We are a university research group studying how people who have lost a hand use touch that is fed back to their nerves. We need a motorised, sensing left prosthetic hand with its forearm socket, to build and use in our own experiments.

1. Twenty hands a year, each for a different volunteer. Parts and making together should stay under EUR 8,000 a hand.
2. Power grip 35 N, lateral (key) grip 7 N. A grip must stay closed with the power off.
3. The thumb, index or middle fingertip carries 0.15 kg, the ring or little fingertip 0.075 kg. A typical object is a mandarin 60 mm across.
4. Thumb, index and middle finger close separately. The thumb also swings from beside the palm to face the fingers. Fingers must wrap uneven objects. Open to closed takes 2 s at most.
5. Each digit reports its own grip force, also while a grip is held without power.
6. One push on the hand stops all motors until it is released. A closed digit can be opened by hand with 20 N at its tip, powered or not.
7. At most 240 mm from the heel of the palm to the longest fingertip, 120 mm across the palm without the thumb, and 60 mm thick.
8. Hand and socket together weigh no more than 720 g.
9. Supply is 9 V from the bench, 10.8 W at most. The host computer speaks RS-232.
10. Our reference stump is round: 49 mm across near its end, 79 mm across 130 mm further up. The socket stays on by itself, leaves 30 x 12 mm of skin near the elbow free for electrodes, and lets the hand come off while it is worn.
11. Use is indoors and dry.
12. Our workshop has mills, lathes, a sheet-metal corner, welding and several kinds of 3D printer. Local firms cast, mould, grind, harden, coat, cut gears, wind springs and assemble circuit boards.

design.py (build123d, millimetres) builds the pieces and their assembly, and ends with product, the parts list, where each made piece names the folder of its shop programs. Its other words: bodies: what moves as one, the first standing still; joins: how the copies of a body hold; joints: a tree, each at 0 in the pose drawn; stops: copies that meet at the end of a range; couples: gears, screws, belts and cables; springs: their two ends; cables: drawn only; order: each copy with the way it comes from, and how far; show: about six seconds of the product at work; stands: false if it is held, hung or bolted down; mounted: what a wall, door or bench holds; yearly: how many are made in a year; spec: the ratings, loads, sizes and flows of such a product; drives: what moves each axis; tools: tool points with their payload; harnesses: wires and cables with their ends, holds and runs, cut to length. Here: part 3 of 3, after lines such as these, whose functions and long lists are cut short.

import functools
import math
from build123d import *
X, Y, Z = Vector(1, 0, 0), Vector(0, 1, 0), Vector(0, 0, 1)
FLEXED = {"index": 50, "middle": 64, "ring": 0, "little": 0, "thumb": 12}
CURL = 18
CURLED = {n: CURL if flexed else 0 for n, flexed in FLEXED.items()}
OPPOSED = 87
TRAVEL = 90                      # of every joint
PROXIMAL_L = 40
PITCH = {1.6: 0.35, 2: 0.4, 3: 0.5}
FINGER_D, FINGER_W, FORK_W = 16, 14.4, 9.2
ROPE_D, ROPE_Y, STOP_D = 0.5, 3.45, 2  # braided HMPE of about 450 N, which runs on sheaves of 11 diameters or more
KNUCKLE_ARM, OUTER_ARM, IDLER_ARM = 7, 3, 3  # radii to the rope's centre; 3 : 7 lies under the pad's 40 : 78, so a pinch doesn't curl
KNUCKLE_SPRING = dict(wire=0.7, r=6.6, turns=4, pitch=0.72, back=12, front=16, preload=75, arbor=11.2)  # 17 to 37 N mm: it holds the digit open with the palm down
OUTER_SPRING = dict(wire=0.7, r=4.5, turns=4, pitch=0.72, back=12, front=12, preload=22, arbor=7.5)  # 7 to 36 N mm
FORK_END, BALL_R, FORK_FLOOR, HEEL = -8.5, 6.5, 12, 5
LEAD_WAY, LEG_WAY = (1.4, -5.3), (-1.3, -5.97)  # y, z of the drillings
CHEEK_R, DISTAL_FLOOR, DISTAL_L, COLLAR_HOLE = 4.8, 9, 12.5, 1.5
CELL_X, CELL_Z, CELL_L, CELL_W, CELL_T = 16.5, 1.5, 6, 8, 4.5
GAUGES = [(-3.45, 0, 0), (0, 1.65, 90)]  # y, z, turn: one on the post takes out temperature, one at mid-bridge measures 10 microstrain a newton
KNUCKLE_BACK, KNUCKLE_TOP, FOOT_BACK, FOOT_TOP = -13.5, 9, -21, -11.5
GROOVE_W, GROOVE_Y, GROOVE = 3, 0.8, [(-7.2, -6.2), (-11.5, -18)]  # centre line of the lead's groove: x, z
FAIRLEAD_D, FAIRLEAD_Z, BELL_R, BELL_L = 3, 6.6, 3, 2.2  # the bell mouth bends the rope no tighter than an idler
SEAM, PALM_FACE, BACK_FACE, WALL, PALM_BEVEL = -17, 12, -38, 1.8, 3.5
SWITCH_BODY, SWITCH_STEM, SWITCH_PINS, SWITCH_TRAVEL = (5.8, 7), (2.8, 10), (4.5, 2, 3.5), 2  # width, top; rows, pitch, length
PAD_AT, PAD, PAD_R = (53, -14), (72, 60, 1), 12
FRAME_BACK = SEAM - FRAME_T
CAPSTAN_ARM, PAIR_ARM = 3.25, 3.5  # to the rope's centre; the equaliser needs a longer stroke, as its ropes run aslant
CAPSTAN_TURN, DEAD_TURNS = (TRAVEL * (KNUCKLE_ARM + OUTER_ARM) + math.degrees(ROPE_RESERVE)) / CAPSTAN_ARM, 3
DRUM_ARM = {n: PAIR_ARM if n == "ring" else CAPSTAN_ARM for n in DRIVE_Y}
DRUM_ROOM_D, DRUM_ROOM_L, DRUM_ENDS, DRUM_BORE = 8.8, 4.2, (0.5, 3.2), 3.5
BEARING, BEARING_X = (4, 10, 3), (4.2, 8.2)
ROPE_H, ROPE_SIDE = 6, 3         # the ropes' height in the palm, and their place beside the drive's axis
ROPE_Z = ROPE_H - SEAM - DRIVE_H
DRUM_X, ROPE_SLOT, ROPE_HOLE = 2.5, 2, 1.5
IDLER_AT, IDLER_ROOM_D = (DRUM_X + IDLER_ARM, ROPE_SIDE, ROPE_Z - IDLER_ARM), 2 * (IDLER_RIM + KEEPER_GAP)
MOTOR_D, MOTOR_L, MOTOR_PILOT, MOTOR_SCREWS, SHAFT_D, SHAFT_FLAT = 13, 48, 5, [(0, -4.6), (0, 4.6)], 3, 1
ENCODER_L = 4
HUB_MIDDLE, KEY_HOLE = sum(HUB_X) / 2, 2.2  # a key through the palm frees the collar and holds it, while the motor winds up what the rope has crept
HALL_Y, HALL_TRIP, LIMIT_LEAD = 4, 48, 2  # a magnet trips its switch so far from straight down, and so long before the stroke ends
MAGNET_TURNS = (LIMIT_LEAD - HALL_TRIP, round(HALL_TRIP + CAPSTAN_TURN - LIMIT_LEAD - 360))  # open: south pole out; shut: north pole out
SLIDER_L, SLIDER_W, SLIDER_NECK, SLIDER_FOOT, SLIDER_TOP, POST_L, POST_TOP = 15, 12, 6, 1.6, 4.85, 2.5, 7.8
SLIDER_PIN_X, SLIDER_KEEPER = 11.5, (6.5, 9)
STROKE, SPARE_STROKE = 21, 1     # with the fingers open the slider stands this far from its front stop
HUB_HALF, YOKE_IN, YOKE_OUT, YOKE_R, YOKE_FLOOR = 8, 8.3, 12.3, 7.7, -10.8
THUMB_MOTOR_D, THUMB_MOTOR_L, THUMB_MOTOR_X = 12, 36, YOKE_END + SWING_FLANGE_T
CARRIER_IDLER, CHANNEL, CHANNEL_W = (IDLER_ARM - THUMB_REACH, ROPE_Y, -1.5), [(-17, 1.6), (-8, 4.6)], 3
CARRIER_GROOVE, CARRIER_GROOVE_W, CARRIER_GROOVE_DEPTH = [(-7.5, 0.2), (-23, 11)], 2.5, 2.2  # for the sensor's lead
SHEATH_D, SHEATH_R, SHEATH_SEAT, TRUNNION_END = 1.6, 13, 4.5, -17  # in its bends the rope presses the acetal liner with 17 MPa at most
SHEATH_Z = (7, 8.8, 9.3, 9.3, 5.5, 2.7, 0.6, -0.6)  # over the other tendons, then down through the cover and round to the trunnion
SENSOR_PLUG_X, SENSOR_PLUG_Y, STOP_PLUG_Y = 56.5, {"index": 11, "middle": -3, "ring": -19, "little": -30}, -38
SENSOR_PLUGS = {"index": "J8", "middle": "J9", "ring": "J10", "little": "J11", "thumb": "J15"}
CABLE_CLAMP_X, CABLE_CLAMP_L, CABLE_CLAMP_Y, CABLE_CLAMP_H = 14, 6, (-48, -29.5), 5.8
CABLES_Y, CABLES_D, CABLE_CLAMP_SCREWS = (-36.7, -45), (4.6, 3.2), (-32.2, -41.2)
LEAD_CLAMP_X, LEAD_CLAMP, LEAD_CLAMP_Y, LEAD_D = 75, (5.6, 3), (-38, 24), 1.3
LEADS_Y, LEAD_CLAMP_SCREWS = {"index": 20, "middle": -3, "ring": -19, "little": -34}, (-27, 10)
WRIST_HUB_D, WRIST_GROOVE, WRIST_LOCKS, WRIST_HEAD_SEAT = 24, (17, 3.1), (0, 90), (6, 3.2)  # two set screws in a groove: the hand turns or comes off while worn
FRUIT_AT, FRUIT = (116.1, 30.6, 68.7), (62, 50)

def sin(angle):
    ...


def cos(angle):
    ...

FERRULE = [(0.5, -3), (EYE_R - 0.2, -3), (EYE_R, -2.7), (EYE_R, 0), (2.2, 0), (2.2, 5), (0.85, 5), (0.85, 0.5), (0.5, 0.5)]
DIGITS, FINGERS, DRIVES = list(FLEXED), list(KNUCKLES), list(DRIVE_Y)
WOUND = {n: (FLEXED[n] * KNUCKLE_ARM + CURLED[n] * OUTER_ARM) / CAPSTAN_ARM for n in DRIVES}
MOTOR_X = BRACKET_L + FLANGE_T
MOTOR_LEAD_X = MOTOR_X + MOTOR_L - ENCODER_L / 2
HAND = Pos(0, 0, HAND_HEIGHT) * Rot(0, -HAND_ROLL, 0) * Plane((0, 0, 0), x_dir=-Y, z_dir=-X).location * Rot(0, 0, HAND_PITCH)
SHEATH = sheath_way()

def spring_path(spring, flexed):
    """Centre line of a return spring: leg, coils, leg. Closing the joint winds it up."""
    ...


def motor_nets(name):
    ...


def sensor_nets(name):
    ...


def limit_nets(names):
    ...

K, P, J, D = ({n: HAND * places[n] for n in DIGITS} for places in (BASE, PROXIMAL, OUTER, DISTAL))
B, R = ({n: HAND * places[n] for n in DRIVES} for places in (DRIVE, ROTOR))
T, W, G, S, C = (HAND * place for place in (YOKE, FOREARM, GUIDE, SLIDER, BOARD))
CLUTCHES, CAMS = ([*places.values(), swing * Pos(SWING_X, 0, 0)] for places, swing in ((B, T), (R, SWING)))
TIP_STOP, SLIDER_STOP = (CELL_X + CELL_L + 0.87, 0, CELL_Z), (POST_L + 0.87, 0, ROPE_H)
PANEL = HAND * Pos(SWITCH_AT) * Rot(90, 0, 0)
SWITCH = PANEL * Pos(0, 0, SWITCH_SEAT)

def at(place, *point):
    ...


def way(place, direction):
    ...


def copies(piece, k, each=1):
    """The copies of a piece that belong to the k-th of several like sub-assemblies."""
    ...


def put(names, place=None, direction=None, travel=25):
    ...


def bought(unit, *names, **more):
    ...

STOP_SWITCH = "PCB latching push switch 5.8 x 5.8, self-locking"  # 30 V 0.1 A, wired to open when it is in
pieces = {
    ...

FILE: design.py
    **bought("ball bearing MR83ZZ 3x8x3", "Yoke bearing inner", "Yoke bearing outer", finish="steel", material="bearing steel 100Cr6"),
    **bought("hardened bearing roller 2x3, DIN 5402", "Clutch roller", finish="steel", material="bearing steel 100Cr6"),  # matched to cam and ring in classes of 0.002
    **bought("disc spring 7x3.2x0.6, DIN 6796", "Disc spring", finish="blackened steel", material="spring steel", grams=0.14, flexible=True),
    **bought("drilled stainless bead 2 mm for 0.5 mm cord", "Tendon stop", finish="stainless steel", grams=0.03),
    **bought("silicon strain gauge 1 kOhm on polyimide, with leads", "Strain gauge", finish="#b8742a plastic", grams=0.001),
    **bought(STOP_SWITCH, "Stop switch", finish="black plastic", grams=0.4),
    **bought(STOP_SWITCH, "Switch stem", finish="white plastic", grams=0.05),
    **bought("nylon spacer 2.2x4x2.5", "Spacer", finish="white plastic", material="PA6"),
    **bought("brass bond-in insert M2x4", "Cover insert", finish="brass", material="brass C360", threads=[{"male": False, "d": 2, "pitch": PITCH[2], "from": [0, 0, 0], "to": [0, 0, 4]}]),
    **bought("countersunk socket screw M1.6x4", "Motor screw", finish="steel", grams=0.08, threads=[{"male": True, "d": 1.6, "pitch": PITCH[1.6], "from": [0, 0, -1], "to": [0, 0, -4]}]),
    **bought("MAGNET 2x1", "Limit magnet"),
    **bought("DIN6799 1.9", "Retaining ring"),
    **bought("ISO2338 2x8", "Dowel"),
    **bought("taper grooved pin 2x5, DIN 1471", "Keeper pin", finish="steel", material="free-cutting steel 11SMnPb30"),
    **bought("ISO4026 M2x3", "Set screw"),
    **bought("ISO4026 M3x12", "Wrist lock screw"),
    **bought("ISO4026 M2x2", "Collar screw"),
    **bought("ISO4035 M3", "Slip nut"),
    **bought("ISO4762 M2x6", "Flange screw", "Board screw"),
    **bought("ISO4762 M2x8", "Carrier screw", "Back screw"),
    **bought("ISO4762 M2x10", "Cover screw", "Tang screw"),
    **bought("ISO4762 M2x20", "Guide screw"),
    **bought("ISO4762 M3x8", "Forearm screw"),
    **bought("ISO10642 M3x12", "Wrist screw"),
    **bought("INSERT M3x6", "Forearm insert"),
    **bought("ISO10642 M2x6", "Bracket screw", "Lead clamp screw"),
    **bought("ISO10642 M2x8", "Knuckle screw", "Cable clamp screw"),
    **bought("mandarin", "Mandarin", finish="#f28500 plastic", grams=85, prop=True),
}

RETURN_SPRING = {"index": "Index spring-1", "middle": "Middle spring-1", "ring": "Knuckle spring-1", "little": "Knuckle spring-2", "thumb": "Thumb spring-1"}
TIP_SPRING = {"index": "Curled outer spring-1", "middle": "Curled outer spring-2", "ring": "Outer spring-1", "little": "Outer spring-2", "thumb": "Curled outer spring-3"}
MOTORS = {n: [f"Gearmotor-{k}", f"Gearmotor shaft-{k}"] for k, n in enumerate(DRIVES[:3], 1)} | {"thumb": ["Thumb gearmotor-1", "Thumb gearmotor shaft-1"]}
PAIRED = ("ring", "little")
EMPTY = {"hand over": 120}
FIRST = {"thumb knuckle": {"thumb outer": -CURL}}  # the thumb lies down on the palm only with its outer joint straight
CAPSTANS = {"index": "Capstan-1", "middle": "Capstan-2", "ring": "Pair capstan-1", "thumb": "Capstan-3"}
# Rated and peak N m and rpm of each gearmotor, and the share that clutch, idlers, fairleads and sheath pass on.
# A digit's tendon pulls 44 N rated. The lateral grip (7 N) and the power grip (35 N) are drawn up at the peak of 87 N and then left to the clutch.
OUTPUT = {n: (0.21, 0.42, 26, 0.67) if n == "thumb" else (0.18, 0.36, 31, 0.8) for n in DRIVES}


def give(spring, arm):
    """How far a joint bends under a rise of pull, in proportion."""
    return arm * (2 * math.pi * spring["r"] * spring["turns"] + (spring["back"] + spring["front"]) / 3) / spring["wire"] ** 4


# Both joints start at 2.4 N of pull. The outer one follows by 0.3 degrees a degree, and wraps once the first phalanx is stopped.
FOLLOW = give(OUTER_SPRING, OUTER_ARM) / give(KNUCKLE_SPRING, KNUCKLE_ARM)
FREE_ARM = KNUCKLE_ARM + FOLLOW * OUTER_ARM
# Pulleys, idlers and arbors run free on their bush or pin, and are listed with the body that carries it
bodies, joins, joints, stops, couples, springs, drives, order = {"palm": ["Frame-1"]}, [], [], [], [], [], [], []


def clutch(k, seat, face, motor):
    """The k-th two-way roller clutch: what turns with its cam, its joins, and the steps that fit its motor and its rollers."""
    ring, driver, grub, rollers, presses = f"Clutch ring-{k}", f"Clutch driver-{k}", f"Set screw-{k}", copies("Clutch roller", k, 4), copies("Clutch spring", k, 2)
    place = CLUTCHES[k - 1]
    return ([driver, motor[1], grub, *rollers, *presses], [[ring, seat, "press"], [grub, driver, "glue"]],  # removable thread locker
            [put(face), put(motor, place, X), put(copies("Motor screw", k, 2), place, -X), put(driver, place, -X), put(grub, CAMS[k - 1], Z)],
            [put(ring, place, X), put(rollers, place, X), put(presses, place, X)])


# Thumb opposition: a roller clutch holds the grips' 0.4 N m without power, and keeps knocks off the gearhead; the carrier's clamp slips on the cam's shaft before the clutch is hurt.
# The thumb's own range ends early when it is fully opposed, where it lies down on the palm.
SWING_MOTOR = ["Opposition gearmotor-1", "Opposition shaft-1"]
turning, fixings, motor_steps, swing_steps = clutch(5, "Thumb yoke-1", "Swing flange-1", SWING_MOTOR)
bodies["thumb carrier"] = ["Thumb carrier-1", "Thumb trunnion-1", "Swing cam-1", "Carrier screw-1", "Idler-5", "Idler pin-5", "Limit magnet-9", "Limit magnet-10",
                           "Bush-5", "Knuckle pulley-5", "Knuckle arbor-5", "Thumb spring-1", "Yoke bearing inner-1", "Swing bearing inner-1", *turning]
joints.append({"name": "thumb opposition", "type": "hinge", "on": "palm", "moves": "thumb carrier", "at": at(T), "axis": way(T, X), "range": [-OPPOSED, TRAVEL - OPPOSED], "after": EMPTY})
drives.append({"joint": "thumb opposition", "by": SWING_MOTOR, "rated": 0.2, "peak": 0.3, "speed": 90, "brake": True})
joins += [["Thumb trunnion-1", "Thumb carrier-1", "glue"], ["Idler pin-5", "Thumb carrier-1", "press"], ["Swing cam-1", "Thumb carrier-1", "clamp"], ["Thumb limit board-1", "Thumb yoke-1", "glue"], *fixings]
joins += [[f"Limit magnet-{k}", "Thumb carrier-1", "glue"] for k in (9, 10)]
order.append({"group": "swing motor", "steps": motor_steps})

for group, shaft, bearing, side in (("trunnion", "Thumb trunnion-1", "Yoke bearing", X), ("swing shaft", "Swing cam-1", "Swing bearing", -X)):
    joins += [[f"{bearing} inner-1", shaft, "press"], [f"{bearing} outer-1", "Thumb yoke-1", "glue"]]
    order.append({"group": group, "steps": [put(shaft), put([f"{bearing} inner-1", f"{bearing} outer-1"], T, side)]})

# Digits: one tendon works both joints as a differential, and a spring opens each.
for k, n in enumerate(DIGITS, 1):
    base, root = ("thumb carrier", "Thumb carrier-1") if n == "thumb" else ("palm", f"Knuckle-{k}")
    link, core, outer = f"Proximal phalanx-{k}", f"Distal core-{k}", k + len(DIGITS)
    gauges, board = copies("Strain gauge", k, 2), copies("Amplifier board", k)
    bodies[f"{n} proximal"] = [link, f"Keeper pin-{k}", f"Pivot pin-{k}", f"Retaining ring-{k}", f"Bush-{outer}", f"Outer pulley-{k}", f"Outer arbor-{k}", TIP_SPRING[n]]
    bodies[f"{n} distal"] = [core, f"Pivot pin-{outer}", f"Retaining ring-{outer}", f"Load cell-{k}", f"Tendon stop-{k}", f"Tip bone-{k}", f"Fingertip-{k}", *gauges, *board]
    joins += [[f"Bush-{k}", root, "press"], [f"Bush-{outer}", link, "press"], [f"Load cell-{k}", core, "glue"], [f"Tip bone-{k}", core, "glue"]]
    joins += [[f"Keeper pin-{k}", link, "press"], [f"Fingertip-{k}", f"Tip bone-{k}", "snap"]]  # the tip is rolled back over its barbs to reach trimmer and tendon stop
    joins += [[c, f"Load cell-{k}", "glue"] for c in gauges] + [[c, f"Tip bone-{k}", "glue"] for c in board]
    for name, on, moves, fixed, moving, flexed, pair, copy, spring, arm in (
            (f"{n} knuckle", base, f"{n} proximal", K[n], P[n], FLEXED[n], [link, root], RETURN_SPRING[n], KNUCKLE_SPRING, KNUCKLE_ARM),
            (f"{n} outer", f"{n} proximal", f"{n} distal", J[n], D[n], CURLED[n], [core, link], TIP_SPRING[n], OUTER_SPRING, OUTER_ARM)):
        joints.append({"name": name, "type": "hinge", "on": on, "moves": moves, "at": at(moving), "axis": way(moving, -Y), "range": [-flexed, TRAVEL - flexed], "after": EMPTY | FIRST.get(name, {})})
        stops += [{"joint": name, "at": end, "between": pair} for end in joints[-1]["range"]]
        back, _, front = spring_path(spring, flexed)
        springs.append({"copy": copy, "from": [on, at(fixed, *back @ 0)], "to": [moves, at(fixed, *front @ 1)]})
    if n in DRIVES:  # the outer joint gets 3/7 of this torque besides; ring and little finger share theirs; the brake is the roller clutch
        rated, peak, rpm, share = OUTPUT[n]
        gain = share * KNUCKLE_ARM / DRUM_ARM[n]
        drives.append({"joint": f"{n} knuckle", "by": MOTORS[n], "rated": round(rated * gain, 3), "peak": round(peak * gain, 3), "speed": round(6 * rpm * CAPSTAN_ARM / FREE_ARM), "brake": True})
    order += [
        {"group": f"{n} tip", "steps": [put(core), put(f"Load cell-{k}", D[n], X), put(gauges, D[n], X), put(f"Tendon stop-{k}", D[n], X), put(f"Tip bone-{k}", D[n], X),
                                        put(board, D[n], -Z)]},
        {"group": f"{n} links", "steps": [put(link), put(f"Keeper pin-{k}", P[n], Y), put(f"Bush-{outer}", D[n], -Y), put(f"Outer pulley-{k}", D[n], Y), put(f"Outer arbor-{k}", J[n], -Y),
                                          put(TIP_SPRING[n], J[n], -Y), put(f"@{n} tip", D[n], X), put(f"Pivot pin-{outer}", D[n], -Y), put(f"Retaining ring-{outer}", D[n], -X, 8)]}]
    # Pulley, spring and arbor go in between the ledges, and the bush makes them captive.
    order.append({"group": f"{n} spring", "steps": [put(f"Knuckle arbor-{k}"), put(RETURN_SPRING[n], K[n], -Y)]})
    fitting = [put(f"Knuckle pulley-{k}", K[n], X), put(f"@{n} spring", K[n], X), put(f"Bush-{k}", K[n], -Y)]
    pinning = [put(f"@{n} links", P[n], X, 30), put(f"Pivot pin-{k}", P[n], -Y), put(f"Retaining ring-{k}", P[n], -X, 4)]
    if n in FINGERS:
        joins += [[f"Fairlead-{k}", root, "press"], [f"Dowel-{k}", root, "press"]]
        order.append({"group": n, "steps": [put(root), put(f"Fairlead-{k}", K[n], -X), put(f"Dowel-{k}", K[n], -Z), *fitting, *pinning]})
    else:
        order += [
            {"group": "carrier", "steps": [put(root), put("Idler-5", K[n], Y), put("Idler pin-5", K[n], Y), put("Limit magnet-9", K[n], -X), put("Limit magnet-10", K[n], -Y), *fitting, *pinning]},
            {"group": "thumb", "steps": [put("Thumb yoke-1"), put("Thumb limit board-1", T, Z), put("@carrier", T, Z), put("@trunnion", T, -X), put("@swing shaft", T, X), *swing_steps,
                                         put("@swing motor", T, X), put(copies("Flange screw", 5, 2), T, X), put("Carrier screw-1", K[n], Y)]}]

# Flexion drives: gearmotor, two-way roller clutch, slip coupling, capstan and idler.
stringing = []
for k, n in enumerate(DRIVES, 1):
    seat, face, shaft, winder, ring = f"Drive bracket-{k}", f"Motor flange-{k}", f"Clutch cam-{k}", CAPSTANS[n], f"Limit collar-{k}"
    inner, outer, magnets = copies("Capstan bearing inner", k, 2), copies("Capstan bearing outer", k, 2), copies("Limit magnet", k, 2)
    eye, coupling = "Ferrule-1" if n == "thumb" else f"Fairlead-{k + len(FINGERS)}", [f"{piece}-{k}" for piece in ("Friction washer", "Pressure plate", "Disc spring", "Slip nut")]
    turning, fixings, motor_steps, clutch_steps = clutch(k, seat, face, MOTORS[n])
    bodies[f"{n} capstan"] = [shaft, winder, ring, f"Collar screw-{k}", f"Bearing spacer-{k}", *magnets, *coupling, *inner, *turning]
    joins += [[f"Idler pin-{k}", seat, "press"], [eye, face, "press"], *fixings] + [[c, ring, "glue"] for c in magnets]
    joins.append([coupling[-1], shaft, "glue"])  # removable thread locker
    joins += [[c, seat, "glue"] for c in outer] + [[c, shaft, "press"] for c in inner]  # pressed on by their inner rings, then slid into retaining compound
    joints.append({"name": f"{n} capstan", "type": "hinge", "on": "palm", "moves": f"{n} capstan", "at": at(B[n], sum(BEARING_X) / 2, 0, 0), "axis": way(B[n], -X),
                   "range": [round(-WOUND[n] - LIMIT_LEAD), round(CAPSTAN_TURN - WOUND[n])]})  # its limit switches end the stroke; open, the rope is just slack
    if n != "ring":  # the ratio of a digit that closes freely; the capstan turns on while the outer joint wraps
        couples.append({"follows": f"{n} capstan", "drive": f"{n} knuckle", "ratio": FREE_ARM / CAPSTAN_ARM, "cable": True})
    order += [
        {"group": f"{n} motor", "steps": [motor_steps[0], put(eye, B[n], X), *motor_steps[1:]]},
        {"group": f"{n} shaft", "steps": [put(shaft), put([inner[1], outer[1]], B[n], -X), put(f"Bearing spacer-{k}", B[n], -X), put([inner[0], outer[0]], B[n], -X)]},
        {"group": f"{n} drive", "steps": [put(seat), put(f"Idler-{k}", B[n], Y), put(f"Idler pin-{k}", B[n], Y), put(f"@{n} shaft", B[n], X, 30), *clutch_steps,
                                          put(f"@{n} motor", B[n], X), put(copies("Flange screw", k, 2), B[n], X)]},
        {"group": f"{n} collar", "steps": [put(ring), *[put(c, R[n] * Rot(turn, 0, 0), -Z) for c, turn in zip(magnets, MAGNET_TURNS)], put(f"Collar screw-{k}", R[n], Z)]}]
    stringing += [put(c, B[n], -X) for c in (winder, f"@{n} collar", *coupling)]

# Equaliser: one rope runs round the slider's pulley to the ring and the little finger.
bodies["equaliser"] = ["Equaliser slider-1", "Idler-6", "Idler pin-6", "Tendon stop-6"]
joints.append({"name": "equaliser", "type": "slide", "on": "palm", "moves": "equaliser", "at": at(S, SLIDER_L / 2, 0, 1), "axis": way(S, -X), "range": [-SPARE_STROKE, STROKE - SPARE_STROKE]})
stops += [{"joint": "equaliser", "at": end, "between": ["Equaliser slider-1", c]} for end, c in zip(joints[-1]["range"], ("Guide screw-2", "Equaliser guide-1"))]
# These ratios hold while the pair closes on nothing; where one joint is blocked the others go on
PAIR_PULL = math.radians(FREE_ARM / CAPSTAN_ARM) * PAIR_ARM
couples += [{"follows": "equaliser", "drive": "ring knuckle", "ratio": PAIR_PULL, "cable": True},
            {"follows": "ring capstan", "drive": "equaliser", "ratio": math.degrees(1 / PAIR_ARM), "cable": True},
            {"follows": "little knuckle", "drive": "equaliser", "ratio": 1 / PAIR_PULL, "cable": True}]
bodies["stop button"] = ["Switch stem-1", "Stop button-1"]
joints.append({"name": "stop", "type": "slide", "on": "palm", "moves": "stop button", "at": at(SWITCH, 0, 0, SWITCH_BODY[1]), "axis": way(SWITCH, -Z), "range": [0, SWITCH_TRAVEL]})
bodies["mandarin"] = ["Mandarin-1"]
joints.append({"name": "hand over", "type": "slide", "on": "palm", "moves": "mandarin", "at": at(HAND, *FRUIT_AT), "axis": way(HAND, Y), "range": [0, EMPTY["hand over"]], "loose": True})
joins.append(["Limit board-1", "Frame-1", "glue"])  # on insulating adhesive film
joins += [["Idler pin-6", "Equaliser slider-1", "press"], ["Palm pad-1", "Palm cover-1", "glue"], ["Switch bezel-1", "Palm cover-1", "glue"],
          ["Stop switch-1", "Switch bezel-1", "glue"], ["Stop button-1", "Switch stem-1", "glue"]]
joins += [[c, "Forearm socket-1", "press"] for c in copies("Forearm insert", 1, 4)]  # pressed in hot
joins += [[c, "Back cover-1", "glue"] for c in copies("Cover insert", 1, 3)]

order += [
    {"group": "slider", "steps": [put("Equaliser slider-1"), put("Idler-6", S, Z), put("Idler pin-6", S, Z), {"put": ["Tendon stop-6"], "path": [way(S, X), [6 * v for v in way(S, Z)]]}]},
    {"group": "equaliser", "steps": [put("Equaliser guide-1"), put("@slider", HAND, X)]},
    {"group": "palm cover", "steps": [put("Palm cover-1"), put("Palm pad-1", HAND, Z), put("Switch bezel-1", PANEL, Z), put(["Stop switch-1", "Switch stem-1"], PANEL, Z),
                                      put("Stop button-1", PANEL, Z)]},
    {"group": "socket", "steps": [put("Forearm socket-1"), put(copies("Forearm insert", 1, 4), W, -Z), put("Wrist ring-1", W, -Z), put(copies("Forearm screw", 1, 4), W, -Z)]},
    {"group": "back cover", "steps": [put("Back cover-1"), put(copies("Cover insert", 1, 3), HAND, Z)]},
    put("Frame-1"), put("Limit board-1", HAND, Z),
    *[step for k, n in enumerate(DRIVES, 1) for step in (put(f"@{n} drive", HAND, Z, 40), put(copies("Bracket screw", k, 2), HAND, -Z))],
    *[step for k, n in enumerate(FINGERS, 1) for step in (put(f"@{n}", HAND, Z, 40), put(copies("Knuckle screw", k, 2), HAND, -Z))],
    put("@equaliser", HAND, Z, 40), put(copies("Guide screw", 1, 2), HAND, Z),
    put("@thumb", HAND, Z, 40), put(copies("Bracket screw", 5, 2), HAND, -Z),
    # All five digits stand on the open frame. Each tendon is threaded from its tip out through the back of its bracket, and knotted and wound on its capstan in the hand.
    # The capstan is pushed on, turned by hand until the rope is taut with the digit open, and gets its collar and its slip coupling.
    *stringing,
    put("Wrist adapter-1", HAND, -X, 40), put(copies("Wrist screw", 1, 2), HAND, -Z), put(copies("Tang screw", 1, 2), HAND, -Z),
    put(copies("Spacer", 1, 4), HAND, -Z), put("Controller-1", HAND, -Z), put(copies("Board screw", 1, 4), HAND, -Z),
    put("Cable clamp-1", HAND, -Z), put(copies("Cable clamp screw", 1, 2), HAND, -Z),
    put("Lead clamp-1", HAND, -Z), put(copies("Lead clamp screw", 1, 2), HAND, -Z),
    {"put": ["@palm cover"], "path": [[29 * v for v in way(HAND, Z)], [60 * v for v in way(T, -Y)]]},  # its slot is slid round the thumb, then it is lowered
    *[put(f"Fingertip-{k}", D[n], X, 35) for k, n in enumerate(DIGITS, 1)],
    put("@back cover", HAND, -Z), put(copies("Cover screw", 1, 3), HAND, Z, 40), put(copies("Back screw", 1, 2), HAND, -Z),
    put("@socket", W, Z), *[put(f"Wrist lock screw-{k}", W * Rot(0, 0, a), X) for k, a in enumerate(WRIST_LOCKS, 1)],
    put("Mandarin-1", HAND, Y, 70)]


def through(body, place, point, direction):
    return [body, at(place, *point), way(place, direction)]


def turn_round(parent, fixed, child, moving, arm):
    """A full turn of rope round a joint's pulley, from the pad side back to the pad side."""
    return [through(body, place, (arm * sin(a), ROPE_Y + ROPE_D * (a / 360 - 0.5), arm * cos(a)), (cos(a), 0, -sin(a)))
            for body, place, angles in ((parent, fixed, (0, 60, 120)), (child, moving, (230, 300, 360))) for a in angles]


def in_digit(n):
    base, link, tip = "thumb carrier" if n == "thumb" else "palm", f"{n} proximal", f"{n} distal"
    leaves, fall = Vector(0, ROPE_Y, OUTER_ARM), (KNUCKLE_ARM - OUTER_ARM) / PROXIMAL_L
    entry = [through(base, K[n], (KNUCKLE_BACK, ROPE_Y, FAIRLEAD_Z), X)] * (n in FINGERS)
    return entry + turn_round(base, K[n], link, P[n], KNUCKLE_ARM) + [
        through(link, P[n], (x, ROPE_Y, KNUCKLE_ARM - fall * x), (1, 0, -fall)) for x in (FORK_FLOOR, PROXIMAL_L - HEEL - 2)] + turn_round(link, J[n], tip, D[n], OUTER_ARM) + [
        through(tip, D[n], leaves + (Vector(TIP_STOP) - leaves) * share, Vector(TIP_STOP) - leaves) for share in (0.2, 1)]


def in_drive(n):
    rotor, arm = f"{n} capstan", DRUM_ARM[n]
    anchored = [through(rotor, R[n], (x, arm - 0.3, 0), X) for x in (HUB_MIDDLE, 0)] + [through(rotor, R[n], (DRUM_ENDS[0], arm, 0), (1, 0.3, 0.3))]
    wound = [through(rotor, R[n], (DRUM_ENDS[0] + ROPE_D * (0.4 + a / 360), arm * cos(a), arm * sin(a)), (0, -sin(a), cos(a))) for a in range(20, round(360 * DEAD_TURNS + WOUND[n]) - 20, 90)]
    return [*anchored, *wound, through("palm", B[n], (DRUM_X, arm, 0), Z), through("palm", B[n], (DRUM_X, ROPE_SIDE, IDLER_AT[2]), Z),
            through("palm", B[n], (IDLER_AT[0], ROPE_SIDE, ROPE_Z), X), through("palm", B[n], (MOTOR_X, ROPE_SIDE, ROPE_Z), X)]


def backward(points):
    return [[body, point, [-v for v in direction]] for body, point, direction in reversed(points)]


sheath_climbs = [0, *[(b - a).Z / (b - a).length for (a, _), (b, _) in zip(SHEATH, SHEATH[2:])], 0]
sheath = [through("palm", B["thumb"], (MOTOR_X + FERRULE[-1][1], ROPE_SIDE, ROPE_Z), X),
          *[through("palm", HAND, p, (cos(a), sin(a), climb * (p.Z < max(SHEATH_Z)))) for (p, a), climb in zip(SHEATH, sheath_climbs)], through("palm", T, (TRUNNION_END + SHEATH_SEAT, 0, 0), X)]
in_carrier = [through("thumb carrier", K["thumb"] * Pos(CARRIER_IDLER), (-IDLER_ARM * cos(a), 0, IDLER_ARM * sin(a)), (sin(a), 0, cos(a))) for a in (0, 72)] + [
    through("thumb carrier", K["thumb"], (-KNUCKLE_ARM * cos(72), ROPE_Y - ROPE_D / 2, KNUCKLE_ARM * sin(72)), (sin(72), 0, cos(72)))]
round_slider = [through("equaliser", S, (SLIDER_PIN_X - IDLER_ARM * sin(a), IDLER_ARM * cos(a), ROPE_H), (-cos(a), -sin(a), 0)) for a in (0, 80, 155)]
tendons = [in_drive("index") + in_digit("index"), in_drive("middle") + in_digit("middle"), in_drive("ring") + [through("equaliser", S, SLIDER_STOP, X)],
           backward(in_digit("ring")) + round_slider + in_digit("little"), in_drive("thumb") + sheath + in_carrier + in_digit("thumb")]


# ---- Wiring
def plug(ref, board="Controller-1", **more):
    return {"board": board, "ref": ref, **more}


def flying_leads(copy, place, point, out, row, pitch):
    return {"on": copy, "by": "lead", "at": at(place, *point), "out": way(place, out), "row": way(place, row), "pitch": pitch}


def led(place, *points):
    return [at(place, *point) for point in points]


def harness(name, after, a, b, run, nets, kinds, amps=(), cover=None, **more):
    """Two ends, pin to pin."""
    wires = [[net, f"a.{k}", f"b.{k}", kind, load] for k, (net, kind, load) in enumerate(zip(nets, kinds, [*amps] + [0.03] * len(nets)), 1)]
    return {"name": name, "after": after, "ends": {"a": a, "b": b}, "runs": [{"via": ["a", *run, "b"]} | ({"cover": cover} if cover else {})], "wires": wires, **more}


def outside_cable(name, k, ref, kind, cores, wire, lengths, points):
    """A jacketed cable from its plug through the clamp to the bench."""
    y, z = CABLES_Y[k], FRAME_BACK - CABLES_D[k] / 2
    return {"name": name, "after": WIRED, "holds": {"clamp": {"by": "Cable clamp-1", "at": at(HAND, CABLE_CLAMP_X, y, z), "along": way(HAND, -X)}},
            "ends": {"a": plug(ref), "jacket": {"by": "strip", "at": at(HAND, JACKET_END, y, z), "along": way(HAND, -X)},
                     "bench": {"by": "open", "at": at(HAND, *points[-1]), "out": way(HAND, Vector(points[-2]) - Vector(points[-1]))}},
            "runs": [["a", lengths[0], "jacket", lengths[1], "clamp", lengths[2], *led(HAND, (4, y, z), *points[:-1]), "bench"]],
            "wires": [[net, f"a.{pin}", f"jacket.{pin}", f"{wire} {colour}", amps] for pin, (net, colour, amps) in enumerate(cores, 1)],
            "cables": [{"kind": kind, "d": CABLES_D[k], "from": "jacket", "to": "bench",
                        "cores": [[net, str(pin), str(pin), colour, amps] for pin, (net, colour, amps) in enumerate(cores, 1)]}]}


WIRED, CLAMPED = "Board screw-4", "Lead clamp screw-2"
PLUG_Z, JACKET_END, MOTOR_AMPS, SUPPLY_AMPS = -25, 17.5, (0.25, 0.25), 1.2
COLOURS = ["red", "black", "brown", "orange", "yellow", "green", "blue", "violet", "grey", "white"]
MOTOR_WIRES = ["AWG28 red", "AWG28 black", "AWG30 blue", "AWG30 orange", "AWG30 yellow", "AWG30 white"]
LIMIT_WIRES = [f"AWG32 PTFE {colour}" for colour in COLOURS]
LEAD_LENGTHS = {"index": (130, 32), "middle": (133, 28), "ring": (131, 28), "little": (122, 29), "thumb": (112, 50, 27)}
harnesses = [harness(f"{n.title()} motor", CLAMPED, flying_leads(MOTORS[n][0], B[n], (MOTOR_LEAD_X, 0, 0.5 - MOTOR_D / 2), -Z, Y, 0.85), plug(f"J{k + 2}", keyed="lead length and label"),
                     [23, *led(B[n], (MOTOR_LEAD_X - 1, 0, -12), (MOTOR_LEAD_X - 8, 0, -16))], motor_nets(n), MOTOR_WIRES, MOTOR_AMPS, "sleeve") for k, n in enumerate(DRIVES, 1)]
harnesses += [
    harness("Opposition motor", CLAMPED, flying_leads("Opposition gearmotor-1", T * Rot(-50, 0, 0), (THUMB_MOTOR_X + THUMB_MOTOR_L - ENCODER_L / 2, 0, 0.5 - THUMB_MOTOR_D / 2), -Z, Y, 0.85),
            plug("J7", keyed="lead length and label"), [50, *led(HAND, (96, 2.5, -10), (92, 5, -18.5), (87, 11, -24), (78, 15, -25))], motor_nets("opposition"), MOTOR_WIRES, MOTOR_AMPS, "sleeve"),
    harness("Limit switches", WIRED, plug("J1", "Limit board-1", out=way(HAND, -Z)), plug("J12"), [24, *led(HAND, (15.5, 16, -21), (18, 10, PLUG_Z))], limit_nets(DRIVES), LIMIT_WIRES, cover="sleeve"),
    harness("Thumb limit switches", WIRED, plug("J1", "Thumb limit board-1", out=way(HAND, -Z)), plug("J13"), [27, *led(HAND, (51, 24, -19), (48, 28, -23), (43, 28, PLUG_Z))],
            limit_nets(["opposition"]), LIMIT_WIRES, cover="sleeve"),
    harness("Stop switch", "@palm cover", flying_leads("Stop switch-1", SWITCH, (-SWITCH_PINS[0] / 2 - 0.15, SWITCH_PINS[1] / 2, 1 - SWITCH_PINS[2]), -X, Y, SWITCH_PINS[1]) | {"by": "solder", "after": "Stop switch-1"},
            plug("J14", fitted_in_place=True),
            [72, *led(HAND, (74, -46, 0), (68, -50.7, -7), (69, -50, -13), (69, -47, -18.5), (69, -38, -22), (66, -35, -29), (60, -36, -33))], ["STOP", "GND"],
            ["AWG32 flex white", "AWG32 flex black"]),
    outside_cable("Supply", 0, "J1", "2x0.25 cable", [("GND", "black", SUPPLY_AMPS), ("+9V", "red", SUPPLY_AMPS)], "0.25 mm2", (12, 3, 143),
                  [(-10, -40, -27), (-30, -48, -44), (-70, -80, -78), (-86, -94, -96)]),
    outside_cable("RS-232", 1, "J2", "3x0.08 screened cable", [("RS232_TX", "white", 0.02), ("RS232_RX", "green", 0.02), ("GND", "brown", 0.02)], "0.08 mm2", (13, 3, 136),
                  [(-12, -48, -25), (-30, -60, -39), (-60, -86, -71), (-80, -98, -93)])]
for k, n in enumerate(DIGITS, 1):
    board = f"Amplifier board-{k}"
    for gauge_copy, (y, z, turn), side, ref, rail, colour in zip(copies("Strain gauge", k, 2), GAUGES, (-1, 1), ("J1", "J2"), ("+3V3", "GND"), COLOURS):
        harnesses.append(harness(f"{n.title()} gauge {ref}", board, flying_leads(gauge_copy, D[n], (CELL_X + CELL_L + 0.2, y, CELL_Z + z), X, (0, sin(turn), cos(turn)), 0.6),
                                 plug(ref, board, out=way(D[n], -Z)), [9, *led(D[n], (26.5, side * 1.8, 0.5))], ["BRIDGE", rail], ["AWG40 flex white", f"AWG40 flex {colour}"], (0.002, 0.002)))
    run = [11, *led(D[n], (29.5, 0, -1)), "dab", LEAD_LENGTHS[n][0], *led(D[n], (CELL_X, 0, -1.9), (DISTAL_FLOOR, 0, -1.9), (2, GROOVE_Y, -4.8)), *led(P[n], (PROXIMAL_L - HEEL, *LEAD_WAY), (FORK_FLOOR, *LEAD_WAY), (0, GROOVE_Y, -5.3)),
           at(K[n], -4, GROOVE_Y, -6)]
    holds = {"dab": {"by": "glue", "on": f"Load cell-{k}", "at": at(D[n], CELL_X + CELL_L - 0.5, 0, CELL_Z - (CELL_T + LEAD_D) / 2 - 0.1), "along": way(D[n], -X)}}
    if n in FINGERS:
        run += [*led(K[n], (-8, GROOVE_Y, -11), (-10, GROOVE_Y, -18), (-16, GROOVE_Y, -22.5)), "clamp", LEAD_LENGTHS[n][1], *led(HAND, (68, LEADS_Y[n], -28), (61, SENSOR_PLUG_Y[n], -34))]
        holds["clamp"] = {"by": "Lead clamp-1", "at": at(HAND, LEAD_CLAMP_X, LEADS_Y[n], FRAME_BACK - LEAD_D / 2), "along": way(HAND, -X)}
    else:  # a loop between the carrier's groove and the frame takes up the swing
        near, far = (Vector(*p, CARRIER_GROOVE_DEPTH - HUB_HALF - LEAD_D / 2 - 0.1) for p in CARRIER_GROOVE)
        run += ["groove", LEAD_LENGTHS[n][1], *led(T, (-6.5, -9, -1), (-6, -17, -2), (-6, -22, -7), (-6, -20, -12)), "frame", LEAD_LENGTHS[n][2], *led(HAND, (42, 21.5, -29), (45, 18, -34))]
        holds["groove"] = {"by": "glue", "on": "Thumb carrier-1", "at": at(K[n], *(near + far) / 2), "along": way(K[n], far - near)}
        holds["frame"] = {"by": "glue", "on": "Frame-1", "at": at(HAND, 39.8, 24.3, (SEAM + FRAME_BACK) / 2), "along": way(HAND, -Z)}
    harnesses.append(harness(f"{n.title()} sensor", f"Tendon stop-{k}", plug("J3", board, out=way(D[n], -Z), after=board),
                             plug(SENSOR_PLUGS[n], keyed="lead length and label", fitted_in_place=True, after=WIRED), run,
                             ["+3V3", f"TENSION>{sensor_nets(n)[1]}", "GND"], ["AWG32 flex grey", "AWG32 flex white", "AWG32 flex brown"], holds=holds))


def closing(wound):
    """Knuckle and outer angle of a free digit whose capstan has turned so far from open."""
    knuckle_angle = min(TRAVEL, wound * CAPSTAN_ARM / FREE_ARM)
    return round(knuckle_angle, 1), round((wound * CAPSTAN_ARM - knuckle_angle * KNUCKLE_ARM) / OUTER_ARM, 1)


def posture(seconds, opposed, **digits):
    move = {"thumb opposition": opposed - OPPOSED}
    for n in DIGITS:
        knuckle_angle, outer_angle = digits.get("ring" if n == "little" else n, (0, 0))
        move |= {f"{n} knuckle": knuckle_angle - FLEXED[n], f"{n} outer": outer_angle - CURLED[n]}
    return {"move": move, "seconds": seconds}


product = {
    "name": "Sensory prosthetic hand",
    "yearly": 20,
    "pieces": pieces, "bodies": bodies, "joins": joins, "joints": joints, "stops": stops, "couples": couples, "springs": springs, "drives": drives,
    "tools": [{"on": f"Fingertip-{k}", "at": at(D[n], 40, 0, 13), "payload_kg": 0.075 if n in PAIRED else 0.15} for k, n in enumerate(DIGITS, 1)],
    # Rails
    #   +9V, VIN: bench supply by the Supply cable to J1 and fuse F1 (2 A); 1.2 A with all five motors stalled
    #   VM:       VIN through Q1, which the stop switch (J14, Stop switch leads) opens; 9 V; the bridges limit each flexion motor to 0.24 A
    #             and the opposition motor to 0.11 A, the gearheads' peak torque
    #   +3V3:     regulator U6 from VIN; 0.12 A for the microcontroller, encoders, Hall switches and amplifiers
    # Loads
    #   index and middle motor, encoders:  bridges of U2, J3 and J4, Index motor and Middle motor leads
    #   ring and thumb motor, encoders:    bridges of U3, J5 and J6, Ring motor and Thumb motor leads
    #   opposition motor, encoder:         bridge of U4, J7, Opposition motor leads
    #   brakes:                            the five roller clutches hold without current; the slip couplings let a hand open the digits
    #   ten Hall limit switches:           inputs of U1, J12 and J13, Limit switches and Thumb limit switches leads
    #   five tendon load cells:            an amplifier in each fingertip, converters of U1, J8 to J11 and J15, sensor leads
    #   host computer:                     line driver U5, J2, RS-232 cable
    # Tendons of braided, pre-stretched low-creep HMPE, and the thumb's sheath: a steel coil lined with PTFE-filled acetal, bonded in ferrule, saddle and trunnion
    "cables": [{"d": ROPE_D, "finish": "grey plastic", "through": points} for points in tendons] + [{"d": SHEATH_D, "finish": "black plastic", "through": sheath}],
    "harnesses": harnesses,
    "order": order,
    "show": [posture(0.8, OPPOSED), {"move": EMPTY, "seconds": 0.5},
             posture(1, 0),
             posture(1.4, 0, middle=closing(266), ring=closing(266)),
             posture(1.2, 43, index=closing(152), middle=closing(266), ring=closing(266), thumb=closing(118)),  # lateral grip
             posture(1.4, OPPOSED), {"move": {"hand over": 0}, "seconds": 0.5},
             posture(0.8, OPPOSED, **{n: (FLEXED[n], CURLED[n]) for n in DRIVES})],
    "stands": False, "mounted": ["Forearm socket-1"],
    "spec": {"grams": 640 + 80, "volts": 9, "watts": 9 * SUPPLY_AMPS,
             "loads": [{"on": "Palm pad-1", "newtons": 35, "way": way(HAND, -Z), "at": at(HAND, *PAD_AT, PALM_FACE + PAD[2])},  # power grip
                       {"on": "Load cell-1", "newtons": 87, "way": way(D["index"], -X), "at": at(D["index"], CELL_X + CELL_L, 0, CELL_Z)},  # peak pull of a tendon
                       {"on": "Distal core-1", "newtons": 7, "way": way(D["index"], -Y), "at": at(D["index"], DISTAL_FLOOR, FINGER_W / 2, 0)}]},  # lateral grip
}
